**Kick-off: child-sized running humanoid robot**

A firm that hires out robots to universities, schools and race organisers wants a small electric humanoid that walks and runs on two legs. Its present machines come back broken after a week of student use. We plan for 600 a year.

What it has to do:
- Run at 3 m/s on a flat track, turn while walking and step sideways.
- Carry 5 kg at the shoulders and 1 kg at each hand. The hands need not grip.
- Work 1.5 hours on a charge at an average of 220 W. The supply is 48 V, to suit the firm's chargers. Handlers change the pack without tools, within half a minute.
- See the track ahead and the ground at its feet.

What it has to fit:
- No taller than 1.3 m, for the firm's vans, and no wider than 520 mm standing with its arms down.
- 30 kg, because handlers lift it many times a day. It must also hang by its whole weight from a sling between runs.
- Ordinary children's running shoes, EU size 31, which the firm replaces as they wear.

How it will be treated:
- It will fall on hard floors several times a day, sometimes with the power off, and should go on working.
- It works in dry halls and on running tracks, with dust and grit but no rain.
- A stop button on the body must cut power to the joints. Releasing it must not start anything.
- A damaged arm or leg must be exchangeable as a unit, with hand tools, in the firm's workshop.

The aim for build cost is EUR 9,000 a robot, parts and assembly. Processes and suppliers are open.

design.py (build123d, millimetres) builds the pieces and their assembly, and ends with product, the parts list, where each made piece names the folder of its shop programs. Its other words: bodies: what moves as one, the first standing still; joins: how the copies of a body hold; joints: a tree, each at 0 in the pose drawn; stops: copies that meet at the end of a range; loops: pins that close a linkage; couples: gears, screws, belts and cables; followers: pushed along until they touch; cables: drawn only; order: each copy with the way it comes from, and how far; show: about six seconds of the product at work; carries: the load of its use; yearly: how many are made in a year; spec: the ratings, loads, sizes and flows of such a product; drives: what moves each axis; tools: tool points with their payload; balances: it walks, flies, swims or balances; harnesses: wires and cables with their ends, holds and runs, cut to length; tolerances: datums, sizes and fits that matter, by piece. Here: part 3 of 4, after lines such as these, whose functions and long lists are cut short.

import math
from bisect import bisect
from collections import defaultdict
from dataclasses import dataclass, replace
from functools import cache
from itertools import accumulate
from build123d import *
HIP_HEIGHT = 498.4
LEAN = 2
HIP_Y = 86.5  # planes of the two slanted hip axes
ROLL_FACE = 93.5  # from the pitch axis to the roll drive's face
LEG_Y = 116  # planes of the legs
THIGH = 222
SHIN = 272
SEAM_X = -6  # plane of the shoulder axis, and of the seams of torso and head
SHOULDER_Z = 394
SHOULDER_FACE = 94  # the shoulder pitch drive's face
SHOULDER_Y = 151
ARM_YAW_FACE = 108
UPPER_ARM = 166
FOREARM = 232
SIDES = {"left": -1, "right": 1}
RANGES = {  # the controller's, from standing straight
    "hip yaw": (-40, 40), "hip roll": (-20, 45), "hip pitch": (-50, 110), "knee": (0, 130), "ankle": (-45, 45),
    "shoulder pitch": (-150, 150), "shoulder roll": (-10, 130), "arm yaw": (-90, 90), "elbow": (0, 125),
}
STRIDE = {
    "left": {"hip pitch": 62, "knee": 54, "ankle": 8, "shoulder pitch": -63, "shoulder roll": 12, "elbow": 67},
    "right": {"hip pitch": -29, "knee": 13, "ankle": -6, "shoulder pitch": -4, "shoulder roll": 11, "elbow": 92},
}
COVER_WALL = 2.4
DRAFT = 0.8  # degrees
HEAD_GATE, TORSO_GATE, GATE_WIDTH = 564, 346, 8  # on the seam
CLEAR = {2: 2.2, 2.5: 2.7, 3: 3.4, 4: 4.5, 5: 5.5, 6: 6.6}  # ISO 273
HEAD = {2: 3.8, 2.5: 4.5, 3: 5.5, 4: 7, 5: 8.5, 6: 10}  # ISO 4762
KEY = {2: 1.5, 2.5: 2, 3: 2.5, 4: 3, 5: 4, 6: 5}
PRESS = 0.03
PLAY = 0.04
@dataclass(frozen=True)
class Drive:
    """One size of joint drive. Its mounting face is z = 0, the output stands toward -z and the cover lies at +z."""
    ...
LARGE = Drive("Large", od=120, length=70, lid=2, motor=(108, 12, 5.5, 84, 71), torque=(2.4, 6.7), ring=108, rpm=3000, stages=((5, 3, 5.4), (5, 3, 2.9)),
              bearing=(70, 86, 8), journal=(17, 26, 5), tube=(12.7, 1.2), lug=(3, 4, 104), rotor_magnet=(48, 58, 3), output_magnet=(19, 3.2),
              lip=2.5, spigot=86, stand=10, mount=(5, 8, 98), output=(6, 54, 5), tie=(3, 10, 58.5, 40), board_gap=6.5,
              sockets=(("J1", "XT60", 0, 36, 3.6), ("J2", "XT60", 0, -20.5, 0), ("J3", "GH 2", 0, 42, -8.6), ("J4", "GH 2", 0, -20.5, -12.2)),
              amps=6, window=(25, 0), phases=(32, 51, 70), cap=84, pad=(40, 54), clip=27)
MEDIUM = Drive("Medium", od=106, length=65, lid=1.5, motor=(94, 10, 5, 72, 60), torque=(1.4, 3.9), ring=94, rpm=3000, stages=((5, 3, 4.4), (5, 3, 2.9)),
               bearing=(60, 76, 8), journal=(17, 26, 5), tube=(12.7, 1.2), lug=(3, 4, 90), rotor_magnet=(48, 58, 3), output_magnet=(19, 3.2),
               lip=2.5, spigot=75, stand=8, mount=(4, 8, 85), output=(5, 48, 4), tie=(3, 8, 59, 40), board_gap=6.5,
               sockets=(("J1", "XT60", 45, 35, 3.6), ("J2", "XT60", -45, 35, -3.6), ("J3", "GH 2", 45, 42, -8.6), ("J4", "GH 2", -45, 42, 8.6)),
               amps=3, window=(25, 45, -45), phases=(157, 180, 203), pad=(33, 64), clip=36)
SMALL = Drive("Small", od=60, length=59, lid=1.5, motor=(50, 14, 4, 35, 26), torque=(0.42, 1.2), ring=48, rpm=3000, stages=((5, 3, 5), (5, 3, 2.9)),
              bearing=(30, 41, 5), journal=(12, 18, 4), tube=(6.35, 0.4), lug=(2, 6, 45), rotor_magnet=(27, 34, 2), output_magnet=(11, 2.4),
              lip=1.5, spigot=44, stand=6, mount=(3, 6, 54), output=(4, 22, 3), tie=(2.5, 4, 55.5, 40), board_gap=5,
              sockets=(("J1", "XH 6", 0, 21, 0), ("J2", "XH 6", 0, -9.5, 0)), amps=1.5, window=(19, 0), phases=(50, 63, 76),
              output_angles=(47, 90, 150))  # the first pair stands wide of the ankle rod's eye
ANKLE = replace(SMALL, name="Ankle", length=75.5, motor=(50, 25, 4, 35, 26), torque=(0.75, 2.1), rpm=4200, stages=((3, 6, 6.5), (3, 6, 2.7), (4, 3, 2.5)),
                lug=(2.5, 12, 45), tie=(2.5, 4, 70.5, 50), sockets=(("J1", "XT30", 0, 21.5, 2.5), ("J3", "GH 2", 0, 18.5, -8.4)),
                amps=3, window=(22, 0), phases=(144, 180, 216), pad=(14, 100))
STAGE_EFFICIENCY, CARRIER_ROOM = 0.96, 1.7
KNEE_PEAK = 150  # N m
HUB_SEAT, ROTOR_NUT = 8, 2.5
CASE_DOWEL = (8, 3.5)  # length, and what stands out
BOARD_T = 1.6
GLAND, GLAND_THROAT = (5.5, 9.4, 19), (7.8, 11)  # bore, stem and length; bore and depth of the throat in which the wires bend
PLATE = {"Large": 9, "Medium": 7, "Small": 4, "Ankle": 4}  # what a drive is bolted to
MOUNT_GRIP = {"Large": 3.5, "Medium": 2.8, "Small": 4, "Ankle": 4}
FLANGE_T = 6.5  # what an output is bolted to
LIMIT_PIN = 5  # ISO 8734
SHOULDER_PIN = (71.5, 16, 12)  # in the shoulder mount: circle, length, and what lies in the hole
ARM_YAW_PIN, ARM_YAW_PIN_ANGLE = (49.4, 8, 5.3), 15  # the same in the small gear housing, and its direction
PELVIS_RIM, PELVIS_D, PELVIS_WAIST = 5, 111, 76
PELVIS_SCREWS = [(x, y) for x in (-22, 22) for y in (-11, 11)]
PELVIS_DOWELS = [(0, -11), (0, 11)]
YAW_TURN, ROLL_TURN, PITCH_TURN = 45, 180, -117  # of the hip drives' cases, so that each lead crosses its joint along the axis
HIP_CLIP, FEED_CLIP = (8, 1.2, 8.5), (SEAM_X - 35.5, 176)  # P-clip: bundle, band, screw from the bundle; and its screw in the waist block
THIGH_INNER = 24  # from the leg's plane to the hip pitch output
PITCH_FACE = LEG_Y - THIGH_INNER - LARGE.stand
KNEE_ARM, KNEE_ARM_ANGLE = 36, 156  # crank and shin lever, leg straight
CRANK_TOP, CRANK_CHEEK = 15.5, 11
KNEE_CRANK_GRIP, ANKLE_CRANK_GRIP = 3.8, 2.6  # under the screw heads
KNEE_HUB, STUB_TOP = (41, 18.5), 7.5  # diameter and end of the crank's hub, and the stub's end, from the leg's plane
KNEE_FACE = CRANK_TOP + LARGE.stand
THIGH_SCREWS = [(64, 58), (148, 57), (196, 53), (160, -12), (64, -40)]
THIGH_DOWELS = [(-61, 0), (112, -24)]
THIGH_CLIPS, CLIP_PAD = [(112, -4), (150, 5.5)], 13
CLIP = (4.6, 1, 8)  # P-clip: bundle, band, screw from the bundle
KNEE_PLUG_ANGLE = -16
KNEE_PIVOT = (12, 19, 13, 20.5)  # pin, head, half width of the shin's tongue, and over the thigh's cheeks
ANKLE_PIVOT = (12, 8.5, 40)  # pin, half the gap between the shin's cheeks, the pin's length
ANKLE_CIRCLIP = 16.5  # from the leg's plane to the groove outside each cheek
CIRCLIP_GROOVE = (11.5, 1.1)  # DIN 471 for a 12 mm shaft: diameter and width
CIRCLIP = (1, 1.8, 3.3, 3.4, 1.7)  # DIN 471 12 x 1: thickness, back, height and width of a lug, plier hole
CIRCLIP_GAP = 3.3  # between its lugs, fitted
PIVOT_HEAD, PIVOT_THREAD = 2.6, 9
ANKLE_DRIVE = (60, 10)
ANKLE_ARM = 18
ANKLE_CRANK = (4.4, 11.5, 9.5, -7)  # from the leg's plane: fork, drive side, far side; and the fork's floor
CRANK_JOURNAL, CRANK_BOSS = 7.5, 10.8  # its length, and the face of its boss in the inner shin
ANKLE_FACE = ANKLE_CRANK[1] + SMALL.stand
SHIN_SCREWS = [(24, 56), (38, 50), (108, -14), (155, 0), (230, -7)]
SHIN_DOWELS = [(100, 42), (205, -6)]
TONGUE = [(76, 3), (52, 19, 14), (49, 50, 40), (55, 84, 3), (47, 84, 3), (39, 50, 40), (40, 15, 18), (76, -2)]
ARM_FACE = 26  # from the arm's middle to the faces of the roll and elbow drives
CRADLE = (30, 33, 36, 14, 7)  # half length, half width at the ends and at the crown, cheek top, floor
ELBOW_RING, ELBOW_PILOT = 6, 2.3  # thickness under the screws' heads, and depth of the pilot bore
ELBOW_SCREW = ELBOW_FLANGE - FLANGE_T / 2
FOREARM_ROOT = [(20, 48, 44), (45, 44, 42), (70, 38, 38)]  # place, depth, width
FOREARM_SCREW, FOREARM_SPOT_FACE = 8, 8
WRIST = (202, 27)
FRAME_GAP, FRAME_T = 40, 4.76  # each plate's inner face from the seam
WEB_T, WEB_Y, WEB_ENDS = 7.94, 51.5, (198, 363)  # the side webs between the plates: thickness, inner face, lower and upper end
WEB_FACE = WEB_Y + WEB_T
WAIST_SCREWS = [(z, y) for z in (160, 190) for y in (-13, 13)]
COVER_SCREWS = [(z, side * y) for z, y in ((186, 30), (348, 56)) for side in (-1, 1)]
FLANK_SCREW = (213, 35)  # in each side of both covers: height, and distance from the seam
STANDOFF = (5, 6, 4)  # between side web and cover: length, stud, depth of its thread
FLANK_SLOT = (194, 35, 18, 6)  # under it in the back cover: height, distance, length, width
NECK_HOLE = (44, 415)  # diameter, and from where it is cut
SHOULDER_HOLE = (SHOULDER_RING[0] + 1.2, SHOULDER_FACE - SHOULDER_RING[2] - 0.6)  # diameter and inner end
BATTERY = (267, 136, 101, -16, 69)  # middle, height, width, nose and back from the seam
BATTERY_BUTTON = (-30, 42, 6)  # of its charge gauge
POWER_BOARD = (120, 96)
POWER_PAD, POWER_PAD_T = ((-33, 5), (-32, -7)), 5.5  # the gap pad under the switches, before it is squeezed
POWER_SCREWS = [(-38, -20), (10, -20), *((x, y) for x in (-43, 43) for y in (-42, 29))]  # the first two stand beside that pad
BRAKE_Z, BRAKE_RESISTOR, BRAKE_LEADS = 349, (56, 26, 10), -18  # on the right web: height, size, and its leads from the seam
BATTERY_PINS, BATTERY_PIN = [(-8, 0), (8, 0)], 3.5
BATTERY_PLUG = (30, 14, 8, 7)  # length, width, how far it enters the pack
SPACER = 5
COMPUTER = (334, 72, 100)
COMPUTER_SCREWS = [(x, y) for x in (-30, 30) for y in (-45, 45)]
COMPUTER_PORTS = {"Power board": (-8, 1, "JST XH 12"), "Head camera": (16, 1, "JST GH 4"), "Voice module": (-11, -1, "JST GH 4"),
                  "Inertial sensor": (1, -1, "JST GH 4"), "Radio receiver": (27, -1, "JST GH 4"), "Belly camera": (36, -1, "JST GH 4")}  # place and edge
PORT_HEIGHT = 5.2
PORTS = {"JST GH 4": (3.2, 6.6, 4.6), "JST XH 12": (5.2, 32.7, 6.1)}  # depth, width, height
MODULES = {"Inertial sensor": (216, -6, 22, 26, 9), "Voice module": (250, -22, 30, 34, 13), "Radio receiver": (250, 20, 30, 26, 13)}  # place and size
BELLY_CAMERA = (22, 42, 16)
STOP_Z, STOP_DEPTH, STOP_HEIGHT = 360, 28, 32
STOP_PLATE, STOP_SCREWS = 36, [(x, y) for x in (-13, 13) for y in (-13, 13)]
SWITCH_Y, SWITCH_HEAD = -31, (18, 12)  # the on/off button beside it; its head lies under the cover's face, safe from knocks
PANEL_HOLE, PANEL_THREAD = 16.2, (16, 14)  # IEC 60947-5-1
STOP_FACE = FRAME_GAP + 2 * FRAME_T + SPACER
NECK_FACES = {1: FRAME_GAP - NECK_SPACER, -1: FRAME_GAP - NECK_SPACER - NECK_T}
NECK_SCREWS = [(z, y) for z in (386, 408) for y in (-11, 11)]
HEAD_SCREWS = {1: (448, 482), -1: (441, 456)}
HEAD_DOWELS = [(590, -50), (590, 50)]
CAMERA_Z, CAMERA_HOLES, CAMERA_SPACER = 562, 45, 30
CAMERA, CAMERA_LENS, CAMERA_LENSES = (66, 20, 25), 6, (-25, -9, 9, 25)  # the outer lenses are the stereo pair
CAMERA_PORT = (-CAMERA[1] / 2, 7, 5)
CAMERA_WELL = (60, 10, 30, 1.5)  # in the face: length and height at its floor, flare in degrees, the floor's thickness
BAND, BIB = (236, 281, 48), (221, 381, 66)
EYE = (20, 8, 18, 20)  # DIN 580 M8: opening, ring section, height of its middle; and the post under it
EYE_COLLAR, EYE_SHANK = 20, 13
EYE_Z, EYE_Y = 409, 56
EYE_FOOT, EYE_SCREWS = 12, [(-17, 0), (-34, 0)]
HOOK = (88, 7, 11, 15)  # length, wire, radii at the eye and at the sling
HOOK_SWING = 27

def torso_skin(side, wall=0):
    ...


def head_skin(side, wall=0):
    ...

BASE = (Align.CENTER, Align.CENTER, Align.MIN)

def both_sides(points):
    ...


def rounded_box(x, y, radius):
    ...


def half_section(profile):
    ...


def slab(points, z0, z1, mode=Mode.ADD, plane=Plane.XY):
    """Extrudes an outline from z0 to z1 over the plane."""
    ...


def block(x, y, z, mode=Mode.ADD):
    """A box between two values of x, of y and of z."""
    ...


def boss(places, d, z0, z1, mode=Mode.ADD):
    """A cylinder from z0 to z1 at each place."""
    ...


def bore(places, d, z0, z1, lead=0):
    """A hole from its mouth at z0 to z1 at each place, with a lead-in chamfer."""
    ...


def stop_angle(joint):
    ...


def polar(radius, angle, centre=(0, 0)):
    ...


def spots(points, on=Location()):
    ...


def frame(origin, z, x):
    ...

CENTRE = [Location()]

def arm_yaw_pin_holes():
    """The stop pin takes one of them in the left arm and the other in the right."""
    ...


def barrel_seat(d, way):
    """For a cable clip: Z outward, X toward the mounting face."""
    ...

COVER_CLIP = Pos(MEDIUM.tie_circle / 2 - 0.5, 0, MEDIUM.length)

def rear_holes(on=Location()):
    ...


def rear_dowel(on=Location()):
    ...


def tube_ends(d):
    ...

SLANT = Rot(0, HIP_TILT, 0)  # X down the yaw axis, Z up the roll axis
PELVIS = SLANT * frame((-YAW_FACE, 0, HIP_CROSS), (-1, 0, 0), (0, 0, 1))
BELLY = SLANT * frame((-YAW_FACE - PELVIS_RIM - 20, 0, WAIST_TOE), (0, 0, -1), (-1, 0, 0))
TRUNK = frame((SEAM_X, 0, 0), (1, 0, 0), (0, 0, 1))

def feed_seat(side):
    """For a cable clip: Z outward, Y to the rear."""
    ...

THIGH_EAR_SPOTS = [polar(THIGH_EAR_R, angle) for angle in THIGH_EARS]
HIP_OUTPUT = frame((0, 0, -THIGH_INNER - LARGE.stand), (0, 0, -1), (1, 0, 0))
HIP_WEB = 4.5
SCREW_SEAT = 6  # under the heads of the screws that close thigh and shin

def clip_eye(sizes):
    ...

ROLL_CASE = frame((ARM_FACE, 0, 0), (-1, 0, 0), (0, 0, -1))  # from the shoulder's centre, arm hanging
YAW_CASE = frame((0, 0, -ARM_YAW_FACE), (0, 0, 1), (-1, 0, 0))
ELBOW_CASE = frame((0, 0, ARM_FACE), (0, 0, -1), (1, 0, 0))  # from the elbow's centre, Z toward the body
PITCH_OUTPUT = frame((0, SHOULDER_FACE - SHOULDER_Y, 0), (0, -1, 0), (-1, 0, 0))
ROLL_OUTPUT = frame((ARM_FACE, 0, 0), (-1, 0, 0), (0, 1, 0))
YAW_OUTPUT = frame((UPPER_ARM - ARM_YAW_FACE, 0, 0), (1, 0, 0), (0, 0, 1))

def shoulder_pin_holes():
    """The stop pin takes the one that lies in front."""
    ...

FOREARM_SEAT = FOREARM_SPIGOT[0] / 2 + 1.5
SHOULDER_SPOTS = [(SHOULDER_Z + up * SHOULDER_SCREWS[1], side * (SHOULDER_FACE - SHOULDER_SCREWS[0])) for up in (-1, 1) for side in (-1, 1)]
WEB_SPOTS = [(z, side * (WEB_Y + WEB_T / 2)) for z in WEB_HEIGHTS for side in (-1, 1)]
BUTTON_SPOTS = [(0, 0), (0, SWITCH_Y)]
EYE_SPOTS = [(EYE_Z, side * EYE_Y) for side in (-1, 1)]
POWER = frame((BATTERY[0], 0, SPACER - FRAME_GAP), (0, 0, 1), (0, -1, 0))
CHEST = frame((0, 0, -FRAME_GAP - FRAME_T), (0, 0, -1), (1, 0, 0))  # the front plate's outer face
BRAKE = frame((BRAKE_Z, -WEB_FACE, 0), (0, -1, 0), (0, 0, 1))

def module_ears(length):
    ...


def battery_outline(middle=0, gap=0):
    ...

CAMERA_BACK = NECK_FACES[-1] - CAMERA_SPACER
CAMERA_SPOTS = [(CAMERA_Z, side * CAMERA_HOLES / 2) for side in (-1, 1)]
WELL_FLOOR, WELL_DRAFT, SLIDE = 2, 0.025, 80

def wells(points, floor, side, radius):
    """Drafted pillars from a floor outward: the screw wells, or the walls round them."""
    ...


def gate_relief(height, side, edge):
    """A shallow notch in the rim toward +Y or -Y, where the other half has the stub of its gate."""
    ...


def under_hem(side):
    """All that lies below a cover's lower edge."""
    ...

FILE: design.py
def flank_screws(side):
    """On the standoffs of the side webs, Z outward."""
    return [frame((FLANK_SCREW[0], way * (WEB_FACE + STANDOFF[0]), side * FLANK_SCREW[1]), (0, way, 0), (1, 0, 0)) for way in (-1, 1)]


@cache
def flank_cores(side):
    """What the mould's slides take out of a cover's sides: the screw wells, and the slots in the back cover."""
    height, distance, length, width = FLANK_SLOT
    with BuildPart() as cores:
        well = half_section([(0, 0), (CLEAR[3] / 2, 0), (CLEAR[3] / 2, WELL_FLOOR), (3.1, WELL_FLOOR), (3.1 + SLIDE * WELL_DRAFT, SLIDE), (0, SLIDE)])
        with Locations(*flank_screws(side)):
            add(revolve(well, Axis.Z, mode=Mode.PRIVATE))
        for way in (-1, 1) if side > 0 else ():
            with BuildSketch(Plane((height, way * (WEB_FACE - 5), distance), (0, 0, 1), (0, way, 0))):
                SlotOverall(length, width)
            extrude(amount=SLIDE, taper=-DRAFT)
    return cores.part


@cache
def torso_outside(side):
    with BuildPart() as outside:
        add(torso_skin(side))
        wells(COVER_SCREWS, side * (FRAME_GAP + FRAME_T + WELL_FLOOR), side, 3.4)
    return outside.part


@cache
def torso_inside(side):
    """The room behind a cover, with every opening through it but those of the slides."""
    seat, far = side * (FRAME_GAP + FRAME_T), side * 82
    middle, high, wide = BATTERY[:3]
    with BuildPart() as room:
        add(torso_skin(side, COVER_WALL))
        wells(COVER_SCREWS, seat, side, 5.1)
        boss(spots(COVER_SCREWS), CLEAR[3], seat - side, seat + side * WELL_FLOOR)
        add(under_hem(side))
        gate_relief(TORSO_GATE, side, side)
        pad = [(FLANK_SCREW[0] + up, side * out, *corner) for out, up, *corner in both_sides([(FLANK_SCREW[1] - 4.8, 4.8, 4), (70, 5.6)])]
        for way in (-1, 1):
            slab(pad, way * (WEB_FACE + STANDOFF[0]), way * 80, Mode.SUBTRACT, Plane.XZ)  # lies on the standoff
            with Locations(frame((SHOULDER_Z, 0, 0), (0, way, 0), (1, 0, 0))):
                boss(CENTRE, *SHOULDER_HOLE, 110)
        boss([Plane.YZ.location], *NECK_HOLE, 432)
        with BuildSketch(Plane.XY.offset(side * 30)):
            with Locations((392, 0)):  # vents
                with GridLocations(1, 9, 1, 7):
                    SlotOverall(14, 4)
            if side > 0:
                with Locations((middle, 0)):
                    RectangleRounded(high + 8, wide + 2, 9)
                with Locations((STOP_Z, 0)):
                    Circle(17)
                with Locations((STOP_Z, SWITCH_Y)):
                    Circle(SWITCH_HEAD[0] / 2 + 1.5)
                with Locations(*EYE_SPOTS):
                    Circle(EYE_COLLAR / 2 + 1)
        extrude(amount=far - side * 30)
    return room.part


def make_torso_cover(side):
    with BuildPart() as cover:
        add(torso_outside(side))
        add(torso_inside(side), mode=Mode.SUBTRACT)
        add(flank_cores(side), mode=Mode.SUBTRACT)
    return cover.part


@cache
def dowel_boss():
    """Slit toward +X, so that a rib of the core steadies the pin that cores it."""
    with BuildPart() as sleeve:
        revolve(half_section([(1.7, 0), (3.6, 0), (4.2, 55), (1.1, 55)]), Axis.Z)
        slab([(-1.3, 0), (1.3, 0), (0.7, 55), (-0.7, 55)], 0, 5, Mode.SUBTRACT, Plane.YZ)
    return sleeve.part


def camera_well(wall=0):
    """The flared recess in front of the camera, or the wall round it."""
    length, high, flare, floor = CAMERA_WELL
    plane = Plane((CAMERA_Z, 0, CAMERA_BACK - CAMERA[2] - 0.2 - (0 if wall else floor)), (0, 1, 0), (0, 0, -1))
    with BuildSketch(plane, mode=Mode.PRIVATE) as slot:
        SlotOverall(length + 2 * wall, high + 2 * wall)
    extrude(slot.sketch, 18, taper=-flare, mode=Mode.SUBTRACT)


@cache
def head_outside(side):
    with BuildPart() as outside:
        add(head_skin(side))
        wells([(z, 0) for z in HEAD_SCREWS[side]], NECK_FACES[side] + side * WELL_FLOOR, side, 3.2)
        if side < 0:
            camera_well()
    return outside.part


@cache
def head_inside(side):
    screws = [(z, 0) for z in HEAD_SCREWS[side]]
    with BuildPart() as room:
        add(head_skin(side, COVER_WALL))
        if side < 0:
            camera_well(wall=1.6)
            fillet(room.edges(Select.NEW), COVER_WALL / 2)
        gate_relief(HEAD_GATE, side, side)
        wells(screws, NECK_FACES[side], side, 4.9)
        with Locations(*[frame((x, y, 0), (0, 0, side), (0, -y, 0)) for x, y in HEAD_DOWELS]):
            add(dowel_boss(), mode=Mode.SUBTRACT)
        boss(spots(HEAD_DOWELS), 4.2, -side * 0.5, side * 6.3)
        boss(spots(screws), CLEAR[3], side, NECK_FACES[side] + side * WELL_FLOOR)
        if side < 0:
            boss(spots((CAMERA_Z, y) for y in CAMERA_LENSES), CAMERA_LENS + 2.5, CAMERA_BACK, CAMERA_BACK - CAMERA[2] - 3)
    return room.part


def make_head_half(side):
    """The depth camera looks through open holes, one for each lens; the floor between them keeps its projector's light from its imagers."""
    with BuildPart() as half:
        add(head_outside(side))
        add(head_inside(side), mode=Mode.SUBTRACT)
    return half.part


def make_power_board():
    with BuildPart() as board:
        with BuildSketch():
            RectangleRounded(POWER_BOARD[1], POWER_BOARD[0], 3)
        extrude(amount=BOARD_T)
        bore(spots(POWER_SCREWS), 3.2, 0, BOARD_T)
        bore(spots(BATTERY_PINS), BATTERY_PIN + 0.2, 0, BOARD_T)
    return board.part


# ---------------------------------------------------------------- torso: bought pieces
def make_battery():
    """26 cells of 21 x 70 lie fore and aft in five staggered columns. Each holds 4 Ah, gives 45 A and has 8 milliohms; charged to 4.1 V, two give the pack's 7 Ah."""
    _, high, wide, nose, back = BATTERY
    with BuildPart() as pack:
        slab(battery_outline(), nose, FRAME_GAP + FRAME_T)
        chamfer(pack.edges().group_by(Axis.Z)[0], 1)
        slab(rounded_box((-high / 2 - 3, high / 2 + 3), (-wide / 2, wide / 2), 8), FRAME_GAP + FRAME_T, back)
        fillet(pack.edges().group_by(Axis.Z)[-1], 5)
        bore(spots([BATTERY_BUTTON[:2]]), BATTERY_BUTTON[2], back, back - 1.5)
        for way in (-1, 1):
            slab([(way * high / 2, FRAME_GAP - 5), (way * (high / 2 + 1.2), FRAME_GAP - 0.2), (way * high / 2, FRAME_GAP - 0.2)], -12, 12, plane=Plane.XZ)  # spring latches
            slab(rounded_box(sorted((way * (high / 2 - 22), way * (high / 2 - 8))), (-18, 18), 5), back - 10, back, Mode.SUBTRACT)  # finger wells that free them
        length, width, deep, pins = BATTERY_PLUG
        block((-width / 2 - 1.2, width / 2 + 1.2), (-length / 2 - 1.2, length / 2 + 1.2), (nose, nose + deep + 1.2), Mode.SUBTRACT)
        bore(spots((y, x) for x, y in BATTERY_PINS), BATTERY_PIN, nose, nose + deep + pins + 1.2)  # its sprung contacts, which float
    return pack.part


def make_battery_socket():
    length, width, deep, pins = BATTERY_PLUG
    top = BATTERY[3] + FRAME_GAP - SPACER + deep
    with BuildPart() as socket:
        block((-length / 2, length / 2), (-width / 2, width / 2), (BOARD_T, top))
        chamfer(socket.edges().group_by(Axis.Z)[-1], 1.5)
        boss(spots(BATTERY_PINS), BATTERY_PIN, -1.5, top + pins)
    return socket.part


def port_mouth(kind, at):
    """A unit's socket, in a face that is square to X."""
    deep, wide, high = PORTS[kind]
    with Locations(at):
        Box(2 * deep, wide, high, mode=Mode.SUBTRACT)


def module_port(length, width, high):
    return length / 2, width / 2 - 6, high - 3


def make_computer():
    _, high, wide = COMPUTER
    with BuildPart() as computer:
        slab(rounded_box((-high / 2, high / 2), (-wide / 2, wide / 2), 3), 0, BOARD_T)
        bore(spots(COMPUTER_SCREWS), 3.2, 0, BOARD_T)
        for way in (-1, 1):  # rows of sockets
            block((way * (high / 2 - 9), way * high / 2), (-40, 40), (BOARD_T, 9))
        for y, way, kind in COMPUTER_PORTS.values():
            port_mouth(kind, (way * high / 2, y, PORT_HEIGHT))
        block((-22, 22), (-24, 24), (BOARD_T, 4))
        with Locations((0, 0, 4)):
            with GridLocations(1, 5.8, 1, 9):
                Box(44, 1.6, 5, align=BASE)
        slab(rounded_box((-20, 20), (-20, 20), 3), 9, 16)  # fan, with its wheel drawn fixed
        bore(CENTRE, 38, 10, 16)
        bore(spots(polar(13, 45 + 90 * k) for k in range(4)), 11, 9, 10)
        boss(CENTRE, 16, 10, 15.5)
    return computer.part


def make_case(length, width, high):
    """A cased unit with an ear at each end."""
    with BuildPart() as case:
        slab(rounded_box((-length / 2, length / 2), (-width / 2, width / 2), 2), 0, high)
        with BuildSketch():
            SlotOverall(length + 16, 8)
        extrude(amount=3)
        bore(spots(module_ears(length)), 3.2, 0, 3)
    return case.part


def make_module(length, width, high):
    with BuildPart() as module:
        add(make_case(length, width, high))
        port_mouth("JST GH 4", module_port(length, width, high))
    return module.part


def make_belly_camera():
    with BuildPart() as camera:
        add(make_module(*BELLY_CAMERA))
        bore(spots([(0, -12), (0, 0), (0, 12)]), 8, 15, 16)
    return camera.part


def make_head_camera():
    with BuildPart() as camera:
        with BuildSketch():
            SlotOverall(*CAMERA[:2], rotation=90)
        extrude(amount=CAMERA[2])
        bore(spots((0, y) for y in CAMERA_LENSES), CAMERA_LENS, CAMERA[2] - 0.5, CAMERA[2])
        bore(spots((0, y) for _, y in CAMERA_SPOTS), 3, 0, 8)
        port_mouth("JST GH 4", CAMERA_PORT)
    return camera.part


def panel_button(head):
    radius, thread = PANEL_THREAD[0] / 2, PANEL_THREAD[1]
    with BuildPart() as button:  # head and body drawn as one piece
        revolve(half_section([(0, -STOP_DEPTH), (radius - 0.5, -STOP_DEPTH), (radius - 0.5, -thread), (radius, -thread), (radius, 0), *head]), Axis.Z)
    return button.part


def make_stop_button():
    """After its 4.5 of travel the head's underside is still 4 clear of the cover."""
    return panel_button([(11, 0), (11, 8), (7, 8), (7, STOP_HEIGHT - 9), (15, STOP_HEIGHT - 9), (15, STOP_HEIGHT, 3), (0, STOP_HEIGHT)])


def make_power_button():
    d, high = SWITCH_HEAD
    return panel_button([(d / 2, 0), (d / 2, high - 3), (d / 2 - 1.5, high - 3), (d / 2 - 1.5, high, 0.8), (0, high)])


def make_brake_resistor():
    return make_case(*BRAKE_RESISTOR)

def make_switch_pad():
    with BuildPart() as pad:
        block(*POWER_PAD, (-POWER_PAD_T, 0))
    return pad.part


def make_thin_nut(d, flats, high):
    with BuildPart() as nut:
        with BuildSketch():
            RegularPolygon(flats / 2, 6, major_radius=False)
        extrude(amount=high)
        bore(CENTRE, d, 0, high)
    return nut.part


def make_standoff():
    length, stud, deep = STANDOFF
    with BuildPart() as standoff:
        add(make_thin_nut(3, 5.5, length))
        boss(CENTRE, 3, -stud, length - deep)
    return standoff.part


def make_rotor_nut(d):
    return make_thin_nut(d.journal[0] - 1, d.journal[0] + 2, ROTOR_NUT)


def make_lifting_eye():
    opening, section_d, middle, _ = EYE
    with BuildPart() as eye:  # a shim under its collar brings it upright when tight
        boss(CENTRE, 8, -EYE_SHANK, 0)
        Cone(EYE_COLLAR / 2, EYE_COLLAR / 2 - 2, 6, align=BASE)
        with Locations(Pos(0, 0, middle) * Rot(90, 0, 0)):
            Torus((opening + section_d) / 2, section_d / 2 - 0.05)
    return eye.part


def make_snap_hook():
    """Hangs along X from the middle of its small end."""
    length, wire, small, large = HOOK
    apart = length - small - large
    lean = math.degrees(math.asin((large - small) / apart))
    with BuildPart() as hook:
        with BuildLine() as path:
            a, b, c, d = polar(small, 90 + lean), polar(large, 90 + lean, (apart, 0)), polar(large, -90 - lean, (apart, 0)), polar(small, -90 - lean)
            spine = Line(a, b)
            ThreePointArc(b, (apart + large, 0), c)
            gate = Line(c, d)
            ThreePointArc(d, (-small, 0), a)
        with BuildSketch(Plane(spine @ 0, z_dir=spine % 0)):
            Circle(wire / 2)
        sweep(path=path.wire())
        boss([Plane(gate @ 0.1, z_dir=gate % 0).location], wire + 3, 0, 20)
    return hook.part


def make_race_bib():
    low, high, half = BIB
    with BuildPart() as bib:
        block((low, high), (-half, half), (-90, -BAND[2] - 0.5))
        add(torso_skin(-1, -0.7), mode=Mode.INTERSECT)
        add(torso_skin(-1, -0.05), mode=Mode.SUBTRACT)
    return bib.part


def make_waist_band(side):
    low, high, half = BAND
    with BuildPart() as band:
        block((low, high), (-side * (BATTERY[2] / 2 + 4), -side * 100), (-half, 70))
        add(torso_skin(0, -1.5), mode=Mode.INTERSECT)
        add(torso_skin(0, -0.05), mode=Mode.SUBTRACT)
    return band.part


# ---------------------------------------------------------------- standard parts
@cache
def make_screw(name):
    standard, size = name.split(" M")
    d, length = map(float, size.split("x"))
    head, top, key = {
        "ISO4762": ([(d / 2, 0), (HEAD[d] / 2, 0), (HEAD[d] / 2, d, d / 10)], d, KEY[d]),
        "ISO7380": ([(d / 2, 0), (0.95 * d, 0), (0.95 * d, 0.1 * d), (0.75 * d, 0.38 * d), (0.45 * d, 0.55 * d)], 0.55 * d, KEY[d] - 0.5),
        "ISO10642": ([(d / 2, -0.62 * d), (1.12 * d, 0)], 0, KEY[d] - 0.5),
    }[standard]
    with BuildPart() as screw:
        revolve(half_section([(0, -length), (d / 2, -length), *head, (0, top)]), Axis.Z)
        with BuildSketch(Plane.XY.offset(top)):
            RegularPolygon(key / 2, 6, major_radius=False)
        extrude(amount=-0.45 * d, mode=Mode.SUBTRACT)
    return screw.part


def make_dowel(d, length):
    with BuildPart() as dowel:
        Cylinder(d / 2, length, align=BASE)
        chamfer(dowel.edges().filter_by(GeomType.CIRCLE), d / 12)
    return dowel.part


def make_circlip():
    """Sprung into its groove, with its gap at -Y."""
    (thick, back, lug, wide, hole), inner = CIRCLIP, CIRCLIP_GROOVE[0] / 2
    across, hanging = (CIRCLIP_GAP + wide) / 2, (Align.CENTER, Align.MAX)
    down = math.sqrt((inner + lug - hole) ** 2 - across**2)
    with BuildPart() as circlip:
        with BuildSketch() as plan:
            with Locations((0, 0.2 * back)):  # it thins towards its lugs
                Circle(inner + 0.8 * back)
            with Locations((-across, -0.6 * inner), (across, -0.6 * inner)):
                Rectangle(wide, inner + lug, align=hanging)
            Circle(inner + lug, mode=Mode.INTERSECT)
            Circle(inner, mode=Mode.SUBTRACT)
            Rectangle(CIRCLIP_GAP, inner + 2 * lug, align=hanging, mode=Mode.SUBTRACT)
            fillet(plan.vertices(), 0.15 * back)
        extrude(amount=thick)
        bore(spots([(-across, -down), (across, -down)]), hole, 0, thick)
    return circlip.part


def make_flanged_bush(inside, flange, length, fit=PRESS, play=PLAY):
    way, outside = (inside + play) / 2, (inside + 2 + fit) / 2
    with BuildPart() as bush:
        revolve(half_section([(way, 0), (flange / 2, 0), (flange / 2, -1), (outside, -1), (outside, -length, 0.3), (way, -length)]), Axis.Z)
    return bush.part


# ---------------------------------------------------------------- putting it together
POSES = {"torso": Pos(0, 0, HIP_HEIGHT) * Rot(0, -LEAN, 0)}
PLACES, BODIES, FITTED, CLIPPED, CLEAR_FIRST = defaultdict(list), defaultdict(list, torso=[]), {}, defaultdict(list), {}
JOINS, JOINTS, LOOPS, COUPLES, DRIVES, GROUPS, FOLLOWERS, TOOLS, STOPS = ([] for _ in range(9))
FLIP, UP, DOWN = Rot(180, 0, 0), (0, 0, 1), (0, 0, -1)


def point(body_name, place, at=(0, 0, 0)):
    return [round(v, 3) for v in (POSES[body_name] * place * Pos(*at)).position]


def heading(body_name, place, way=UP):
    where = POSES[body_name] * place
    return [round(v, 6) for v in (where * Pos(*way)).position - where.position]


def put(piece, body_name, place):
    PLACES[piece].append(POSES[body_name] * place)
    BODIES[body_name].append(f"{piece}-{len(PLACES[piece])}")
    return BODIES[body_name][-1]


def bring(steps, names, body_name, place, way=UP, travel=60):
    """A step of the order; way is one direction in the place's frame, or a list of moves."""
    if isinstance(way, list):
        steps.append({"put": names, "path": [heading(body_name, place, move) for move in way]})
    else:
        steps.append({"put": names, "from": heading(body_name, place, way), "travel": travel} if steps else {"put": names})


def fit(steps, piece, body_name, places, way=UP, travel=60, join=None):
    places = places if isinstance(places, list) else [places]
    names = [put(piece, body_name, place) for place in places]
    bring(steps, names, body_name, places[0], way, travel)
    JOINS.extend([name, *join] for name in names if join)
    return names[0]


def screw(steps, piece, body_name, places, z, side=1, well=8):
    """Screws whose heads bear at z in each place, on its +z or -z side, at most a well's depth under the surface."""
    seats = [place * Pos(0, 0, z) * (FLIP if side < 0 else Location()) for place in places]
    return fit(steps, piece, body_name, seats, travel=float(piece.split("x")[-1]) + well)


def group(name, steps):
    GROUPS.append({"group": name, "steps": steps})
    return ["@" + name]


def hinge(name, on, moves, at, axis, angle=0, limits=None):
    centre = Pos(*at)
    JOINTS.append({"name": name, "type": "hinge", "on": on, "moves": moves, "at": point(on, centre), "axis": heading(on, centre, axis)})
    if limits:
        JOINTS[-1]["range"] = [limit - angle for limit in limits]
    POSES[moves] = POSES[on] * centre * Location((0, 0, 0), axis, angle) * centre.inverse()
    return moves


def axis_of(hand, joint, on, link, at, axis):
    return hinge(f"{hand} {joint}", on, f"{hand} {link}", at, axis, STRIDE[hand].get(joint, 0), RANGES[joint])


@dataclass
class Fitted:
    """A drive in its place."""
    size: Drive
    body: str
    case: Location
    gearcase: str
    shell: str
    board: str
    cover: str
    group: list = None
    bolted: str = None
    grommet: str = None


def close_drive(steps, drive):
    d = drive.size
    cover = fit(steps, drive.cover, drive.body, drive.case, travel=20)
    screw(steps, f"Cap screw M{d.tie[0]}x{d.tie[3]}", drive.body, [drive.case * p for p in d.tie_holes], d.tie[2])
    return cover


def line_board(steps, drive):
    d = drive.size
    name, travel = ("Small grommet", 8) if d.small else ("Cable gland", GLAND[2] + 5)
    drive.grommet = fit(steps, name, drive.body, drive.case * Pos(0, 0, d.z_cover + 1), UP, travel, (drive.board, "glue"))


def build_drive(joint, d, fixed, moving, case, out, turns=None, closed=True, housing=None, driver=None, hollow=False, dowelled=True):
    """Builds a drive aside. turns names the hinge of its output, where a rod lies between that and the joint; wires pass through a hollow one."""
    size, housing = d.name, housing or d.name
    rotor = hinge(f"{joint} rotor", fixed, f"{joint} rotor", case.position, case.z_axis.direction)
    journal, frame_size = ("Small", "Small") if d.small else ("Large", size)
    motor, hub, output, steps, journals = [], [], [], [], []

    cup = fit(hub, f"{size} rotor hub", rotor, case)
    magnets = fit(hub, f"{size} rotor", rotor, case, DOWN, 35, (cup, "glue"))
    fit(hub, f"{journal} rotor magnet", rotor, case * Pos(0, 0, d.z_rotor + 1), UP, 8, (cup, "glue"))

    # The motor is finished by itself, while the press can back the sun shaft's end.
    shell = fit(motor, f"{housing} motor housing", fixed, case)
    for k in (1, 2):
        seat = case * Pos(0, 0, d.z_journal - k * d.journal[2])
        rings = [put(f"{journal} rotor bearing outer", fixed, seat), put(f"{journal} rotor bearing inner", rotor, seat)]
        bring(motor, rings, fixed, case, DOWN, 30)
        JOINS.append([rings[0], shell, "glue"])
        journals.append(rings[1])
    stator = fit(motor, f"{size} stator", fixed, case, travel=45, join=(shell, "glue"))
    sun = fit(motor, f"{size} sun shaft", rotor, case, DOWN, 45)
    bring(motor, group(f"{joint} rotor side", hub), fixed, case, UP, 40)
    fit(motor, f"{journal} rotor nut", rotor, case * Pos(0, 0, d.z_nut), UP, 15)
    fit(motor, f"{frame_size} O-ring", fixed, case * Pos(0, 0, d.z_split - 1.45), DOWN, 5)

    flange = fit(output, f"{frame_size} output flange", moving, out)
    tube = fit(output, f"{size} cable tube", moving, out, UP, 20, (flange, "press"))

    gearcase = fit(steps, f"{housing} gear housing", fixed, case)
    if dowelled:
        fit(steps, f"Dowel {d.pin}x{CASE_DOWEL[0]}", fixed, [case * p * Pos(0, 0, -CASE_DOWEL[1]) for p in d.case_dowels], DOWN, 10, (gearcase, "press"))
    seat = case * Pos(0, 0, d.lip)
    fit(steps, f"{frame_size} bearing shim", fixed, seat, UP, 35)
    rings = [put(f"{frame_size} output bearing outer", fixed, seat), put(f"{frame_size} output bearing inner", moving, out * Pos(0, 0, d.lip))]
    bring(steps, rings, fixed, case, UP, 35)
    ring, carrier = put(f"{size} ring gear", fixed, case), put(f"{size} planet carrier", moving, out)
    bring(steps, [ring, carrier], fixed, case, UP, 45)
    bring(steps, group(f"{joint} output", output), moving, out, DOWN, 80)
    bring(steps, group(f"{joint} motor", motor), fixed, case, UP, 55)
    fit(steps, f"{journal} output magnet", moving, out * Pos(0, 0, tube_ends(d)[1]), UP, 12, (tube, "glue"))
    board = fit(steps, f"{driver or size} driver board", fixed, case * Pos(0, 0, d.z_board), UP, 10, (stator, "solder"))
    screw(steps, "Cap screw M2x6", fixed, [case * p for p in d.posts], d.z_cover)
    FITTED[joint] = drive = Fitted(d, fixed, case, gearcase, shell, board, f"{housing} drive cover")
    if hollow:
        line_board(steps, drive)
    if d.pad:
        fit(steps, f"{size} gap pad", fixed, case * Pos(0, 0, d.z_cover), UP, 15, (board, "glue"))
    if closed:
        close_drive(steps, drive)
    drive.group = group(f"{joint} drive", steps)

    JOINS.extend([[ring, gearcase, "glue"], [flange, carrier, "press"], *([name, sun, "press"] for name in (cup, *journals))])
    COUPLES.append({"follows": f"{joint} rotor", "drive": turns or joint, "ratio": d.ratio * same_way(f"{joint} rotor", turns or joint), "between": [sun, carrier], "unit": True})
    rated, peak = (torque * d.ratio * STAGE_EFFICIENCY ** len(d.stages) for torque in d.torque)
    DRIVES.append({"joint": joint, "by": [stator, magnets], "rated": round(rated, 1), "peak": min(int(peak), KNEE_PEAK), "speed": d.rpm * 6 // d.ratio, "brake": False})
    return drive


def same_way(*names):
    a, b = (next(Vector(*joint["axis"]) for joint in JOINTS if joint["name"] == name) for name in names)
    return round(a.dot(b))


def mount_drive(steps, drive, way=UP, travel=40, grip=None):
    d, grip = drive.size, grip or MOUNT_GRIP[drive.size.name]
    bring(steps, drive.group, drive.body, drive.case, way, travel)
    kind = {"Large": "Cap screw M5x12", "Medium": "Cap screw M4x12"}.get(d.name, f"Button screw M3x{grip + 6}")
    return screw(steps, kind, drive.body, [drive.case * p for p in d.mount_holes], -grip, -1)


def bolt_output(steps, d, body_name, out, grip=FLANGE_T):
    length = 25 if d is not SMALL else 20 if grip == FLANGE_T else 16
    return screw(steps, f"Cap screw M{d.output[0]}x{length}", body_name, [out * p for p in d.output_holes], -d.stand - grip, -1)


def line_cable_way(steps, d, body_name, out, link, thick=FLANGE_T):
    fit(steps, f"{d.name} cable bush", body_name, out * Pos(0, 0, -d.stand - thick - 1) * FLIP, travel=thick + 3.5, join=(link, "glue"))


def clip_lead(steps, lead, body_name, seat, way=1):
    """Screws down a P-clip round a hip lead, which runs through it along its X or against it."""
    name = fit(steps, "Hip cable clip", body_name, seat, travel=10)
    screw(steps, "Cap screw M3x6", body_name, [seat], 2 * HIP_CLIP[1])
    CLIPPED[lead].append({"by": name, "at": point(body_name, seat, clip_eye(HIP_CLIP)), "along": heading(body_name, seat, (way, 0, 0))})


def fit_stop_pin(steps, sizes, body_name, hole, join):
    _, length, sunk = sizes
    return fit(steps, f"Dowel {LIMIT_PIN}x{length}", body_name, hole * Pos(0, 0, sunk - length), DOWN, length + 5, join)


def end_stops(hand, joint, *between):
    STOPS.extend({"joint": f"{hand} {joint}", "at": way * stop_angle(joint) - STRIDE[hand].get(joint, 0), "between": list(between)} for way in (-1, 1))


def fit_knee_pin(steps, body_name, place):
    """The pin is pressed in from the inner side; cap and screw retain it from the outer."""
    pin = fit(steps, "Knee pin", body_name, place * FLIP)
    fit(steps, "Knee cap", body_name, place * Pos(0, 0, KNEE_PIVOT[3]), travel=10)
    screw(steps, "Countersunk screw M4x10", body_name, [place], KNEE_PIVOT[3] + PIVOT_HEAD)
    return pin


def leg_frame(side, drop=0):
    """X down the leg, Y forward, Z to the right."""
    return frame((0, side * LEG_Y, -drop), (0, 1, 0), (0, 0, -1))


def outward(side):
    return FLIP if side < 0 else Location()


def build_lower_leg(hand, thigh):
    """Shin, ankle linkage and foot, with the knee rod pinned to the shin's lever."""
    s, cased = SIDES[hand], hand.title()
    hip, knee, ankle = leg_frame(s), leg_frame(s, THIGH), leg_frame(s, THIGH + SHIN)
    lever, case = Pos(*polar(KNEE_ARM, KNEE_ARM_ANGLE)), knee * Pos(*ANKLE_DRIVE, s * ANKLE_FACE)
    crank_pin, foot_pin = knee * Pos(ANKLE_DRIVE[0], ANKLE_DRIVE[1] + ANKLE_ARM), ankle * Pos(0, ANKLE_ARM)
    flex, tip = STRIDE[hand]["knee"], STRIDE[hand]["ankle"]

    shin = axis_of(hand, "knee", thigh, "shin", knee.position, (0, -1, 0))
    knee_crank = hinge(f"{hand} knee crank", thigh, f"{hand} knee crank", hip.position, (0, -1, 0), flex, RANGES["knee"])
    knee_rod = hinge(f"{hand} knee rod", knee_crank, f"{hand} knee rod", (hip * lever).position, (0, 1, 0), flex)
    foot = axis_of(hand, "ankle", shin, "foot", ankle.position, (0, 1, 0))
    crank = hinge(f"{hand} ankle crank", shin, f"{hand} ankle crank", case.position, (0, 1, 0), tip, RANGES["ankle"])
    ankle_rod = hinge(f"{hand} ankle rod", crank, f"{hand} ankle rod", crank_pin.position, (0, -1, 0), tip)
    for link, driven, pin in ((knee_rod, shin, knee * lever), (ankle_rod, foot, foot_pin)):
        LOOPS.append({"between": [link, driven], "at": point(driven, pin), "axis": heading(driven, pin)})

    link, sole, lid, steps = [], [], [], []
    out = case * Rot(0, 0, 90) * outward(s)
    along = crank_pin * Rot(0, 0, -math.degrees(math.atan2(ANKLE_DRIVE[1], SHIN - ANKLE_DRIVE[0])))
    name = fit(link, "Ankle rod", ankle_rod, along)
    fit(link, "Ankle rod bearing", ankle_rod, [crank_pin, foot_pin], travel=10, join=(name, "press"))
    plate = fit(sole, "Foot", foot, foot_frame(s))
    fit(sole, "Foot last", foot, foot_frame(s), travel=45, join=(plate, "glue"))
    bring(sole, group(f"{hand} ankle rod", link), ankle_rod, along, (-1, 0, 0), 25)
    fit(sole, "Dowel 8x16", foot, foot_pin * Pos(0, 0, -8), travel=40, join=(plate, "press"))
    name = fit(sole, "Ankle crank", crank, out, (-1, 0, 0), 30)
    fit(sole, "Dowel 8x20", crank, crank_pin * outward(s) * Pos(0, 0, -ANKLE_CRANK[2]), DOWN, 25, (name, "press"))

    drive = build_drive(f"{hand} ankle", ANKLE, shin, crank, case * Rot(0, 0, 180) * outward(s), out, crank)
    outer = fit(steps, f"{cased} shin outer", shin, knee)
    fit(steps, "Ankle bush", shin, ankle * outward(-s) * Pos(0, 0, 0.95 - ANKLE_PIVOT[1]), travel=20, join=(outer, "press"))
    mount_drive(steps, drive, travel=65)
    bring(steps, group(f"{hand} foot", sole), crank, out, DOWN, 70)
    bolt_output(steps, SMALL, crank, out, ANKLE_CRANK_GRIP)
    fit(steps, "Dowel 4x12", shin, [p * outward(-s) * Pos(0, 0, -6) for p in spots(SHIN_DOWELS, knee)], travel=15, join=(outer, "press"))
    inner = fit(lid, f"{cased} shin inner", shin, knee)
    fit(lid, "Ankle bush", shin, knee * Pos(*ANKLE_DRIVE) * outward(s) * Pos(0, 0, 1 - CRANK_BOSS), travel=20, join=(inner, "press"))
    fit(lid, "Ankle bush", shin, ankle * outward(s) * Pos(0, 0, 0.95 - ANKLE_PIVOT[1]), travel=20, join=(inner, "press"))
    bring(steps, group(f"{hand} inner shin", lid), shin, knee, (0, 0, -s), 40)
    screw(steps, "Cap screw M4x12", shin, spots(SHIN_SCREWS, knee), -s * SCREW_SEAT, -s)
    pin = fit(steps, "Ankle pin", foot, ankle * outward(s) * Pos(0, 0, -ANKLE_PIVOT[2] / 2), travel=50, join=(plate, "press"))
    for way in (s, -s):
        fit(steps, "Ankle circlip", foot, ankle * outward(way) * Pos(0, 0, ANKLE_CIRCLIP), travel=10, join=(pin, "snap"))
    for way, half in ((s, outer), (-s, inner)):
        fit(steps, "Knee bush", shin, knee * outward(way) * Pos(0, 0, KNEE_PIVOT[2]), travel=12, join=(half, "press"))

    link = []
    name = fit(link, "Knee rod", knee_rod, hip * lever)
    fit(link, "Rod bearing", knee_rod, [hip * lever, knee * lever], travel=15, join=(name, "press"))
    bring(steps, group(f"{hand} knee rod", link), knee_rod, hip, (-1, 0, 0), 30)
    JOINS.append([fit(steps, "Dowel 10x24", shin, knee * lever * outward(-s) * Pos(0, 0, -12), travel=30, join=(outer, "press")), inner, "press"])
    return group(f"{hand} lower leg", steps)


def foot_frame(side):
    return frame((0, side * LEG_Y, -THIGH - SHIN), UP, (-1, 0, 0))


def build_leg(main, hand):
    s, cased = SIDES[hand], hand.title()
    seat = PELVIS * Pos(0, s * HIP_Y)
    ring = SLANT * frame((0, s * HIP_Y, ROLL_FACE), UP, (-1, 0, 0))
    plate = SLANT * frame((0, s * PITCH_FACE, 0), (0, -1, 0), UP)
    hip = leg_frame(s)
    bracket = axis_of(hand, "hip yaw", "torso", "hip bracket", seat.position, -s * seat.z_axis.direction)
    yoke = axis_of(hand, "hip roll", bracket, "hip yoke", ring.position, s * ring.z_axis.direction)
    # The roll drive turns through all of its range, but with the leg on, the knee drive's collar meets the pelvis at 32 degrees outward
    thigh = axis_of(hand, "hip pitch", yoke, "thigh", plate.position, (0, 1, 0))
    CLEAR_FIRST[f"{hand} hip yaw"] = {f"{other} hip yaw": RANGES["hip yaw"][1] for other in SIDES if other != hand}  # past 12 degrees, a leg turns in only while the other turns out
    across, root = Rot(0, 0, -90), hip * outward(s) * HIP_OUTPUT
    yaw, roll, pitch = seat * Rot(0, 0, -s * YAW_TURN), ring * Rot(0, 0, ROLL_TURN), plate * Rot(0, 0, PITCH_TURN) * outward(s)

    mount_drive(main, build_drive(f"{hand} hip yaw", MEDIUM, "torso", bracket, yaw, seat * across, housing="Hip yaw"))
    end_stops(hand, "hip yaw", fit(main, "Hip bracket", bracket, ring, (-1, 0, 0), 30), "Pelvis-1")
    bolt_output(main, MEDIUM, bracket, seat * across)
    mount_drive(main, build_drive(f"{hand} hip roll", MEDIUM, bracket, yoke, roll, ring))
    fit(main, f"{cased} hip yoke", yoke, plate, (-1, 0, 0), 30)
    bolt_output(main, MEDIUM, yoke, ring)
    mount_drive(main, build_drive(f"{hand} hip pitch", LARGE, yoke, thigh, pitch, root, hollow=True), [(0, 0, 14), (*polar(-140, -s * PITCH_TURN), 0)])
    clip_lead(main, f"{hand} hip yaw loop", "torso", yaw * barrel_seat(MEDIUM, s) * Rot(0, 0, 90 - s * 90), s)
    clip_lead(main, f"{hand} hip yaw loop", bracket, roll * COVER_CLIP * Rot(0, 0, 90 + s * 90), -s)
    clip_lead(main, f"{hand} hip roll loop", bracket, roll * barrel_seat(MEDIUM, -s) * Rot(0, 0, 90 - s * 90), s)
    clip_lead(main, f"{hand} hip roll loop", yoke, pitch * barrel_seat(LARGE, s) * Rot(0, 0, 90), -s)
    inner = fit(main, f"{cased} thigh inner", thigh, hip, (0, 0, s), 30)
    fit(main, "Crank raceway", thigh, hip * outward(s) * Pos(0, 0, HIP_WEB - THIGH_INNER), travel=25, join=(inner, "glue"))
    line_cable_way(main, LARGE, thigh, root, inner, THIGH_INNER - STUB_TOP)
    bolt_output(main, LARGE, thigh, root, HIP_WEB)

    lower, crank, steps = build_lower_leg(hand, thigh), f"{hand} knee crank", []
    face, arm = hip * Pos(0, 0, s * KNEE_FACE), Rot(0, 0, KNEE_ARM_ANGLE)
    out = face * arm * Rot(0, 0, 180) * outward(s)
    drive = build_drive(f"{hand} knee", LARGE, thigh, crank, face * Rot(0, 0, KNEE_PLUG_ANGLE) * outward(s), out, crank, closed=False, driver="Knee")
    outer = fit(steps, f"{cased} thigh outer", thigh, hip)
    mount_drive(steps, drive)
    hub = []  # the needle cup is pressed in on the bench, with the crank's face on the anvil
    name = fit(hub, f"{cased} knee crank", crank, hip * arm)
    fit(hub, "Crank bearing", crank, hip * outward(s) * Pos(0, 0, -KNEE_HUB[1]), DOWN, 20, (name, "press"))
    bring(steps, group(crank, hub), crank, hip * arm, (0, 0, -s), 30)
    bolt_output(steps, LARGE, crank, out, KNEE_CRANK_GRIP)
    bring(steps, lower, thigh, hip, [(90, 0, 0), (0, 0, -s * 120)])
    fit(steps, "Dowel 10x24", crank, hip * arm * Pos(KNEE_ARM, 0) * outward(s) * Pos(0, 0, -CRANK_CHEEK), DOWN, 30, (name, "press"))
    pads = [p * Pos(0, 0, s * CLIP_PAD) * (FLIP if s > 0 else Rot(0, 0, 180)) for p in spots(THIGH_CLIPS, hip)]
    fit(steps, "Cable clip", thigh, pads, travel=20)
    screw(steps, "Cap screw M3x6", thigh, pads, 2 * CLIP[1])
    fit(steps, "Dowel 4x12", thigh, [p * outward(-s) * Pos(0, 0, -6) for p in spots(THIGH_DOWELS, hip)], travel=15, join=(outer, "press"))

    bring(main, group(f"{hand} leg", steps), thigh, hip, (0, 0, s), 60)
    screw(main, "Cap screw M4x12", thigh, spots(THIGH_SCREWS, hip), -s * SCREW_SEAT, -s)
    screw(main, "Cap screw M4x12", thigh, spots(THIGH_EAR_SPOTS, hip), s * SCREW_SEAT, s)
    pin = fit_knee_pin(main, thigh, leg_frame(s, THIGH) * outward(s))
    JOINS.extend([pin, half, "press"] for half in (inner, outer))
    line_board(main, drive)
    close_drive(main, drive)


def put_on_shoe(main, hand):
    foot, place, number = f"{hand} foot", foot_frame(SIDES[hand]), len(PLACES["Shoe sole"]) + 1
    tongue = hinge(f"{hand} tongue", foot, f"{hand} tongue", (place * Pos(TONGUE[0][0], 0, 3)).position, (0, -1, 0), 0, (0, 80))
    parts = [put("Shoe sole", foot, place), put("Shoe upper", foot, place), put("Shoe tongue", tongue, place)]
    JOINTS[-1]["flexes"] = parts[2]  # it bends all along its length
    bring(main, parts, foot, place, DOWN, 120)
    JOINS.append([parts[0], f"Foot-{number}", "glue"])  # the shoe is laced on over double-sided tape, and comes off again
    FOLLOWERS.append({"joint": tongue, "between": [parts[2], f"{hand.title()} shin outer-1"], "toward": -1})


def shoulder_frame(side):
    return Pos(SEAM_X, side * SHOULDER_Y, SHOULDER_Z)


def elbow_frame(side):
    """X up the arm, Z toward the body."""
    return shoulder_frame(side) * frame((0, 0, -UPPER_ARM), (0, -side, 0), UP)


def build_arm(hand):
    s = SIDES[hand]
    centre, elbow = shoulder_frame(s), elbow_frame(s)
    angle, wrist = centre * outward(s), elbow * Rot(0, 0, 180)
    case = frame((SEAM_X, s * SHOULDER_FACE, SHOULDER_Z), (0, -s, 0), DOWN)
    shoulder = axis_of(hand, "shoulder pitch", "torso", "shoulder", case.position, (0, 1, 0))
    upper = axis_of(hand, "shoulder roll", shoulder, "upper arm", centre.position, (s, 0, 0))
    lower = axis_of(hand, "arm yaw", upper, "elbow housing", (centre * YAW_CASE).position, (0, 0, -s))
    forearm = axis_of(hand, "elbow", lower, "forearm", elbow.position, (0, 1, 0))
    CLEAR_FIRST[f"{hand} elbow"] = {f"{hand} shoulder roll": 8}  # a straight arm is held out, to pass the knee drive
    CLEAR_FIRST[f"{hand} arm yaw"] = {f"{hand} shoulder roll": 70}  # a bent one further, to turn in past the chest
    CLEAR_FIRST[f"{hand} shoulder roll"] = {f"{hand} shoulder pitch": 80 - STRIDE[hand]["shoulder pitch"]}  # and it swings in ahead of the body
    covers = {side: (f"Elbow cover {name}", elbow * outward(s)) for side, name in ((s, "A"), (-s, "B"))}

    stub, steps, arm = [], [], []
    tube = wrist * frame((FOREARM_ROOT[-1][0], 0, 0), (1, 0, 0), UP)
    fit(stub, "Forearm root", forearm, wrist)
    name = fit(stub, "Forearm", forearm, tube, travel=25)
    for way in (-1, 1):
        screw(stub, "Button screw M4x8", forearm, [wrist * Pos(FOREARM_ROOT[-1][0] + FOREARM_SCREW, 0)], way * FOREARM_SEAT, way)
    ball = fit(stub, "Ball hand", forearm, wrist * frame((WRIST[0], 0, 0), (1, 0, 0), UP), travel=35, join=(name, "glue"))
    TOOLS.append({"on": ball, "at": point(forearm, wrist, (FOREARM, 0, 0)), "payload_kg": 1})
    bring(stub, [put(covers[1][0], lower, covers[1][1])], forearm, wrist, [(0, 0, -5), (-80, 0, 0)])
    stub[-1]["turn"] = {"at": point(lower, elbow), "axis": heading(lower, Location(), (0, 1, 0)), "angle": STRIDE[hand]["elbow"]}

    yaw = build_drive(f"{hand} arm yaw", SMALL, upper, lower, centre * YAW_CASE, elbow * YAW_OUTPUT, closed=False, hollow=True, dowelled=False)
    bring(steps, yaw.group, upper, centre)
    pin = fit_stop_pin(steps, ARM_YAW_PIN, upper, yaw.case * arm_yaw_pin_holes()[hand], (yaw.gearcase, "glue"))  # with retaining compound: a press would bulge the bearing's seat
    bracket = fit(steps, "Elbow bracket", lower, elbow, (-1, 0, 0), 20)
    end_stops(hand, "arm yaw", bracket, pin)
    line_cable_way(steps, SMALL, lower, elbow * YAW_OUTPUT, bracket)
    bolt_output(steps, SMALL, lower, elbow * YAW_OUTPUT)
    mount_drive(steps, build_drive(f"{hand} elbow", SMALL, lower, forearm, elbow * ELBOW_CASE, wrist * ELBOW_CASE), travel=70, grip=ELBOW_RING)
    bring(steps, group(f"{hand} forearm", stub), lower, elbow, UP, 70)
    FITTED[f"{hand} elbow"].bolted = bolt_output(steps, SMALL, forearm, wrist * ELBOW_CASE)
    fit(steps, covers[-1][0], lower, covers[-1][1], (0, 0, -s), 45)
    for way in (-1, 1):
        screw(steps, "Cap screw M3x8", lower, [elbow * Pos(ELBOW_SCREW, 0)], way * (ARM_FACE + 1.6), way)
    cover = close_drive(steps, yaw)
    fit(steps, "Dowel 3x8", upper, rear_dowel(yaw.case) * Pos(0, 0, SMALL.length + CASE_DOWEL[1] - CASE_DOWEL[0]), travel=10, join=(cover, "press"))
    fit(steps, "Shoulder cradle", upper, centre, travel=10)
    screw(steps, "Button screw M3x12", upper, rear_holes(centre), SMALL.length - ARM_YAW_FACE + CRADLE[4])
    roll = build_drive(f"{hand} shoulder roll", SMALL, upper, shoulder, centre * ROLL_CASE, angle * ROLL_OUTPUT, closed=False, hollow=True)
    mount_drive(steps, roll, travel=70)

    mount = fit(arm, "Shoulder mount", "torso", case)
    pin = fit_stop_pin(arm, SHOULDER_PIN, "torso", case * shoulder_pin_holes()[hand], (mount, "press"))
    pitch = build_drive(f"{hand} shoulder pitch", SMALL, "torso", shoulder, case, angle * PITCH_OUTPUT, closed=False, hollow=True)
    mount_drive(arm, pitch, travel=45)
    bracket = fit(arm, "Shoulder bracket", shoulder, angle, (0, 1, 0), 15)
    end_stops(hand, "shoulder pitch", bracket, pin)
    for output in (PITCH_OUTPUT, ROLL_OUTPUT):
        line_cable_way(arm, SMALL, shoulder, angle * output, bracket)
    bolt_output(arm, SMALL, shoulder, angle * PITCH_OUTPUT)
    bring(arm, group(f"{hand} upper arm", steps), shoulder, angle, (-1, 0, 0), 70)
    roll.bolted = bolt_output(arm, SMALL, shoulder, angle * ROLL_OUTPUT)
    close_drive(arm, pitch)
    close_drive(arm, roll)
    return group(f"{hand} arm", arm)


def build_front_plate():
    steps, board = [], []
    name = fit(board, "Power board", "torso", TRUNK * POWER)
    fit(board, "Battery socket", "torso", TRUNK * POWER, travel=10, join=(name, "solder"))
    fit(board, "Switch gap pad", "torso", TRUNK * POWER, DOWN, 10, (name, "glue"))
    fit(steps, "Front plate", "torso", TRUNK * Pos(0, 0, -FRAME_GAP - FRAME_T))
    fit(steps, "Board spacer", "torso", spots(POWER_SCREWS, TRUNK * POWER * Pos(0, 0, -SPACER)), travel=10)
    bring(steps, group("power board", board), "torso", TRUNK, UP, 20)
    screw(steps, "Cap screw M3x10", "torso", spots(POWER_SCREWS, TRUNK * POWER), BOARD_T)
    deck = TRUNK * CHEST * Pos(COMPUTER[0], 0, SPACER)
    fit(steps, "Board spacer", "torso", spots(COMPUTER_SCREWS, deck * Pos(0, 0, -SPACER)), travel=10)
    fit(steps, "Computer", "torso", deck, travel=20)
    screw(steps, "Cap screw M3x10", "torso", spots(COMPUTER_SCREWS, deck), BOARD_T)
    for name, (z, y, length, *_) in MODULES.items():
        place = TRUNK * CHEST * Pos(z, y)
        fit(steps, name, "torso", place, travel=20)
        screw(steps, "Cap screw M3x8", "torso", spots(module_ears(length), place), 3)
    fit(steps, "Side web", "torso", [TRUNK * frame((0, y, 0), (0, -1, 0), (1, 0, 0)) for y in (WEB_FACE, -WEB_Y)], (0, 1, 0), 20)
    screw(steps, "Button screw M4x12", "torso", spots(WEB_SPOTS, TRUNK), -FRAME_GAP - FRAME_T, -1)
    for place in flank_screws(-1) + flank_screws(1):
        fit(steps, "Cover standoff", "torso", TRUNK * place * Pos(0, 0, -STANDOFF[0]), travel=10)
    fit(steps, "Brake resistor", "torso", TRUNK * BRAKE, travel=20)
    screw(steps, "Cap screw M3x8", "torso", spots(module_ears(BRAKE_RESISTOR[0]), TRUNK * BRAKE), 3)
    return group("front plate", steps)


def hook_frame(hand):
    """X along the hanging hook, from the middle of its small end."""
    opening, _, middle, post = EYE
    eye = TRUNK * Pos(EYE_Z, -SIDES[hand] * EYE_Y, FRAME_GAP + FRAME_T + post + middle)
    return eye * Rot(0, 180 + HOOK_SWING, 0) * Pos(opening / 2 - HOOK[1] / 2 - 0.05 + HOOK[2], 0)

def build_robot():
    main, outer = [], FRAME_GAP + FRAME_T
    pelvis = fit(main, "Pelvis", "torso", PELVIS)
    fit(main, "Dowel 4x12", "torso", spots(PELVIS_DOWELS, PELVIS * Pos(0, 0, PELVIS_RIM - 7)), travel=15, join=(pelvis, "press"))
    fit(main, "Waist block", "torso", Location(), tuple(PELVIS.z_axis.direction), 20)
    screw(main, "Cap screw M6x16", "torso", spots(PELVIS_SCREWS, PELVIS), 6 - PLATE["Medium"], -1)
    fit(main, "Belly camera", "torso", BELLY, travel=20)
    screw(main, "Cap screw M3x8", "torso", spots(module_ears(BELLY_CAMERA[0]), BELLY), 3)
    for hand in SIDES:
        build_leg(main, hand)

    rear, stop, button = [], [], TRUNK * Pos(STOP_Z, 0, STOP_FACE)
    fit(rear, "Rear plate", "torso", TRUNK * Pos(0, 0, FRAME_GAP))
    fit(stop, "Stop plate", "torso", button * Pos(0, 0, -FRAME_T))
    fit(stop, "Stop button", "torso", button, travel=35)
    fit(stop, "Power button", "torso", button * Pos(0, SWITCH_Y), travel=35)
    fit(stop, "Panel nut", "torso", [place * FLIP for place in spots(BUTTON_SPOTS, button * Pos(0, 0, -FRAME_T))], travel=30)
    fit(rear, "Board spacer", "torso", spots(STOP_SCREWS, TRUNK * Pos(STOP_Z, 0, outer)), travel=10)
    bring(rear, group("stop button", stop), "torso", TRUNK, UP, 30)
    screw(rear, "Cap screw M3x16", "torso", spots(STOP_SCREWS, button), 0)
    for post in spots(EYE_SPOTS, TRUNK * Pos(0, 0, outer)):
        fit(rear, "Eye post", "torso", post, travel=10)
        screw(rear, "Cap screw M6x16", "torso", spots(EYE_SCREWS, post), -FRAME_T, -1)
    fit(rear, "Neck spacer", "torso", spots(NECK_SCREWS, TRUNK * Pos(0, 0, NECK_FACES[1])), DOWN, 10)
    fit(rear, "Neck post", "torso", TRUNK * Pos(0, 0, NECK_FACES[-1]), DOWN, 10)
    screw(rear, "Cap screw M4x45", "torso", spots(NECK_SCREWS, TRUNK), outer)
    fit(rear, "Camera spacer", "torso", spots(CAMERA_SPOTS, TRUNK * Pos(0, 0, CAMERA_BACK)), DOWN, 10)
    fit(rear, "Head camera", "torso", TRUNK * Pos(CAMERA_Z, 0, CAMERA_BACK) * FLIP, travel=10)
    screw(rear, "Cap screw M3x45", "torso", spots(CAMERA_SPOTS, TRUNK), NECK_FACES[1])

    bring(main, build_front_plate(), "torso", TRUNK, DOWN, 120)
    screw(main, "Button screw M5x12", "torso", spots(WAIST_SCREWS, TRUNK), -outer, -1)
    for hand, s in SIDES.items():
        clip_lead(main, f"{hand} hip feed", "torso", feed_seat(s), -s)
        bring(main, build_arm(hand), "torso", Location(), (0, s, 0), 80)
        screw(main, "Button screw M6x12", "torso", spots([p for p in SHOULDER_SPOTS if p[1] * s < 0], TRUNK), -outer, -1)
    bring(main, group("rear plate", rear), "torso", TRUNK, UP, 90)
    for kind, points in (("M5", WAIST_SCREWS), ("M6", SHOULDER_SPOTS), ("M4", WEB_SPOTS)):
        screw(main, f"Button screw {kind}x12", "torso", spots(points, TRUNK), outer)

    for name, side in (("Chest cover", -1), ("Back cover", 1)):
        fit(main, name, "torso", TRUNK, (0, 0, side), 100)
        screw(main, "Cap screw M3x6", "torso", spots(COVER_SCREWS, TRUNK), side * (outer + WELL_FLOOR), side, 32)
        for place in flank_screws(side):
            screw(main, "Cap screw M3x5", "torso", [TRUNK * place], WELL_FLOOR)
    for name, side in (("Skull", 1), ("Face", -1)):
        fit(main, name, "torso", TRUNK, (0, 0, side), 60)
        screw(main, "Cap screw M3x6", "torso", spots(((z, 0) for z in HEAD_SCREWS[side]), TRUNK), NECK_FACES[side] + side * WELL_FLOOR, side, 40 if side > 0 else 24)
        if side > 0:
            fit(main, "Dowel 4x12", "torso", spots(HEAD_DOWELS, TRUNK * Pos(0, 0, -6)), DOWN, 15)
    fit(main, "Battery", "torso", TRUNK * Pos(BATTERY[0], 0), travel=90, join=("Rear plate-1", "snap"))  # its latches are sprung slides
    for hand, s in SIDES.items():
        post = TRUNK * Pos(EYE_Z, -s * EYE_Y, outer)
        tackle = [put("Snap hook", "torso", hook_frame(hand)), put("Lifting eye", "torso", post * Pos(0, 0, EYE[3]))]
        bring(main, tackle, "torso", post, UP, 40)
        JOINS.append([*tackle, "linked"])  # the hook is bought by itself, clips in by its gate and swings up out of the pack's way
        fit(main, f"{hand.title()} waist band", "torso", TRUNK, (0, -s, 0), 20, ("Back cover-1", "glue"))
        put_on_shoe(main, hand)
    fit(main, "Race bib", "torso", TRUNK, DOWN, 20, ("Chest cover-1", "glue"))  # bib and bands peel off
    return main


ORDER = build_robot()
for joint_name, first in CLEAR_FIRST.items():
    next(joint for joint in JOINTS if joint["name"] == joint_name)["after"] = first


# ---------------------------------------------------------------- wiring
# 48 V and CAN run from drive to drive down each limb; every link of that chain is a harness with plugs at both ends.
# The CAN pair is twisted everywhere, under a braid too.
HARNESSES = []
CHAINS = [("hip yaw", "hip roll", "hip pitch", "knee", "ankle"), ("shoulder pitch", "shoulder roll", "arm yaw", "elbow")]
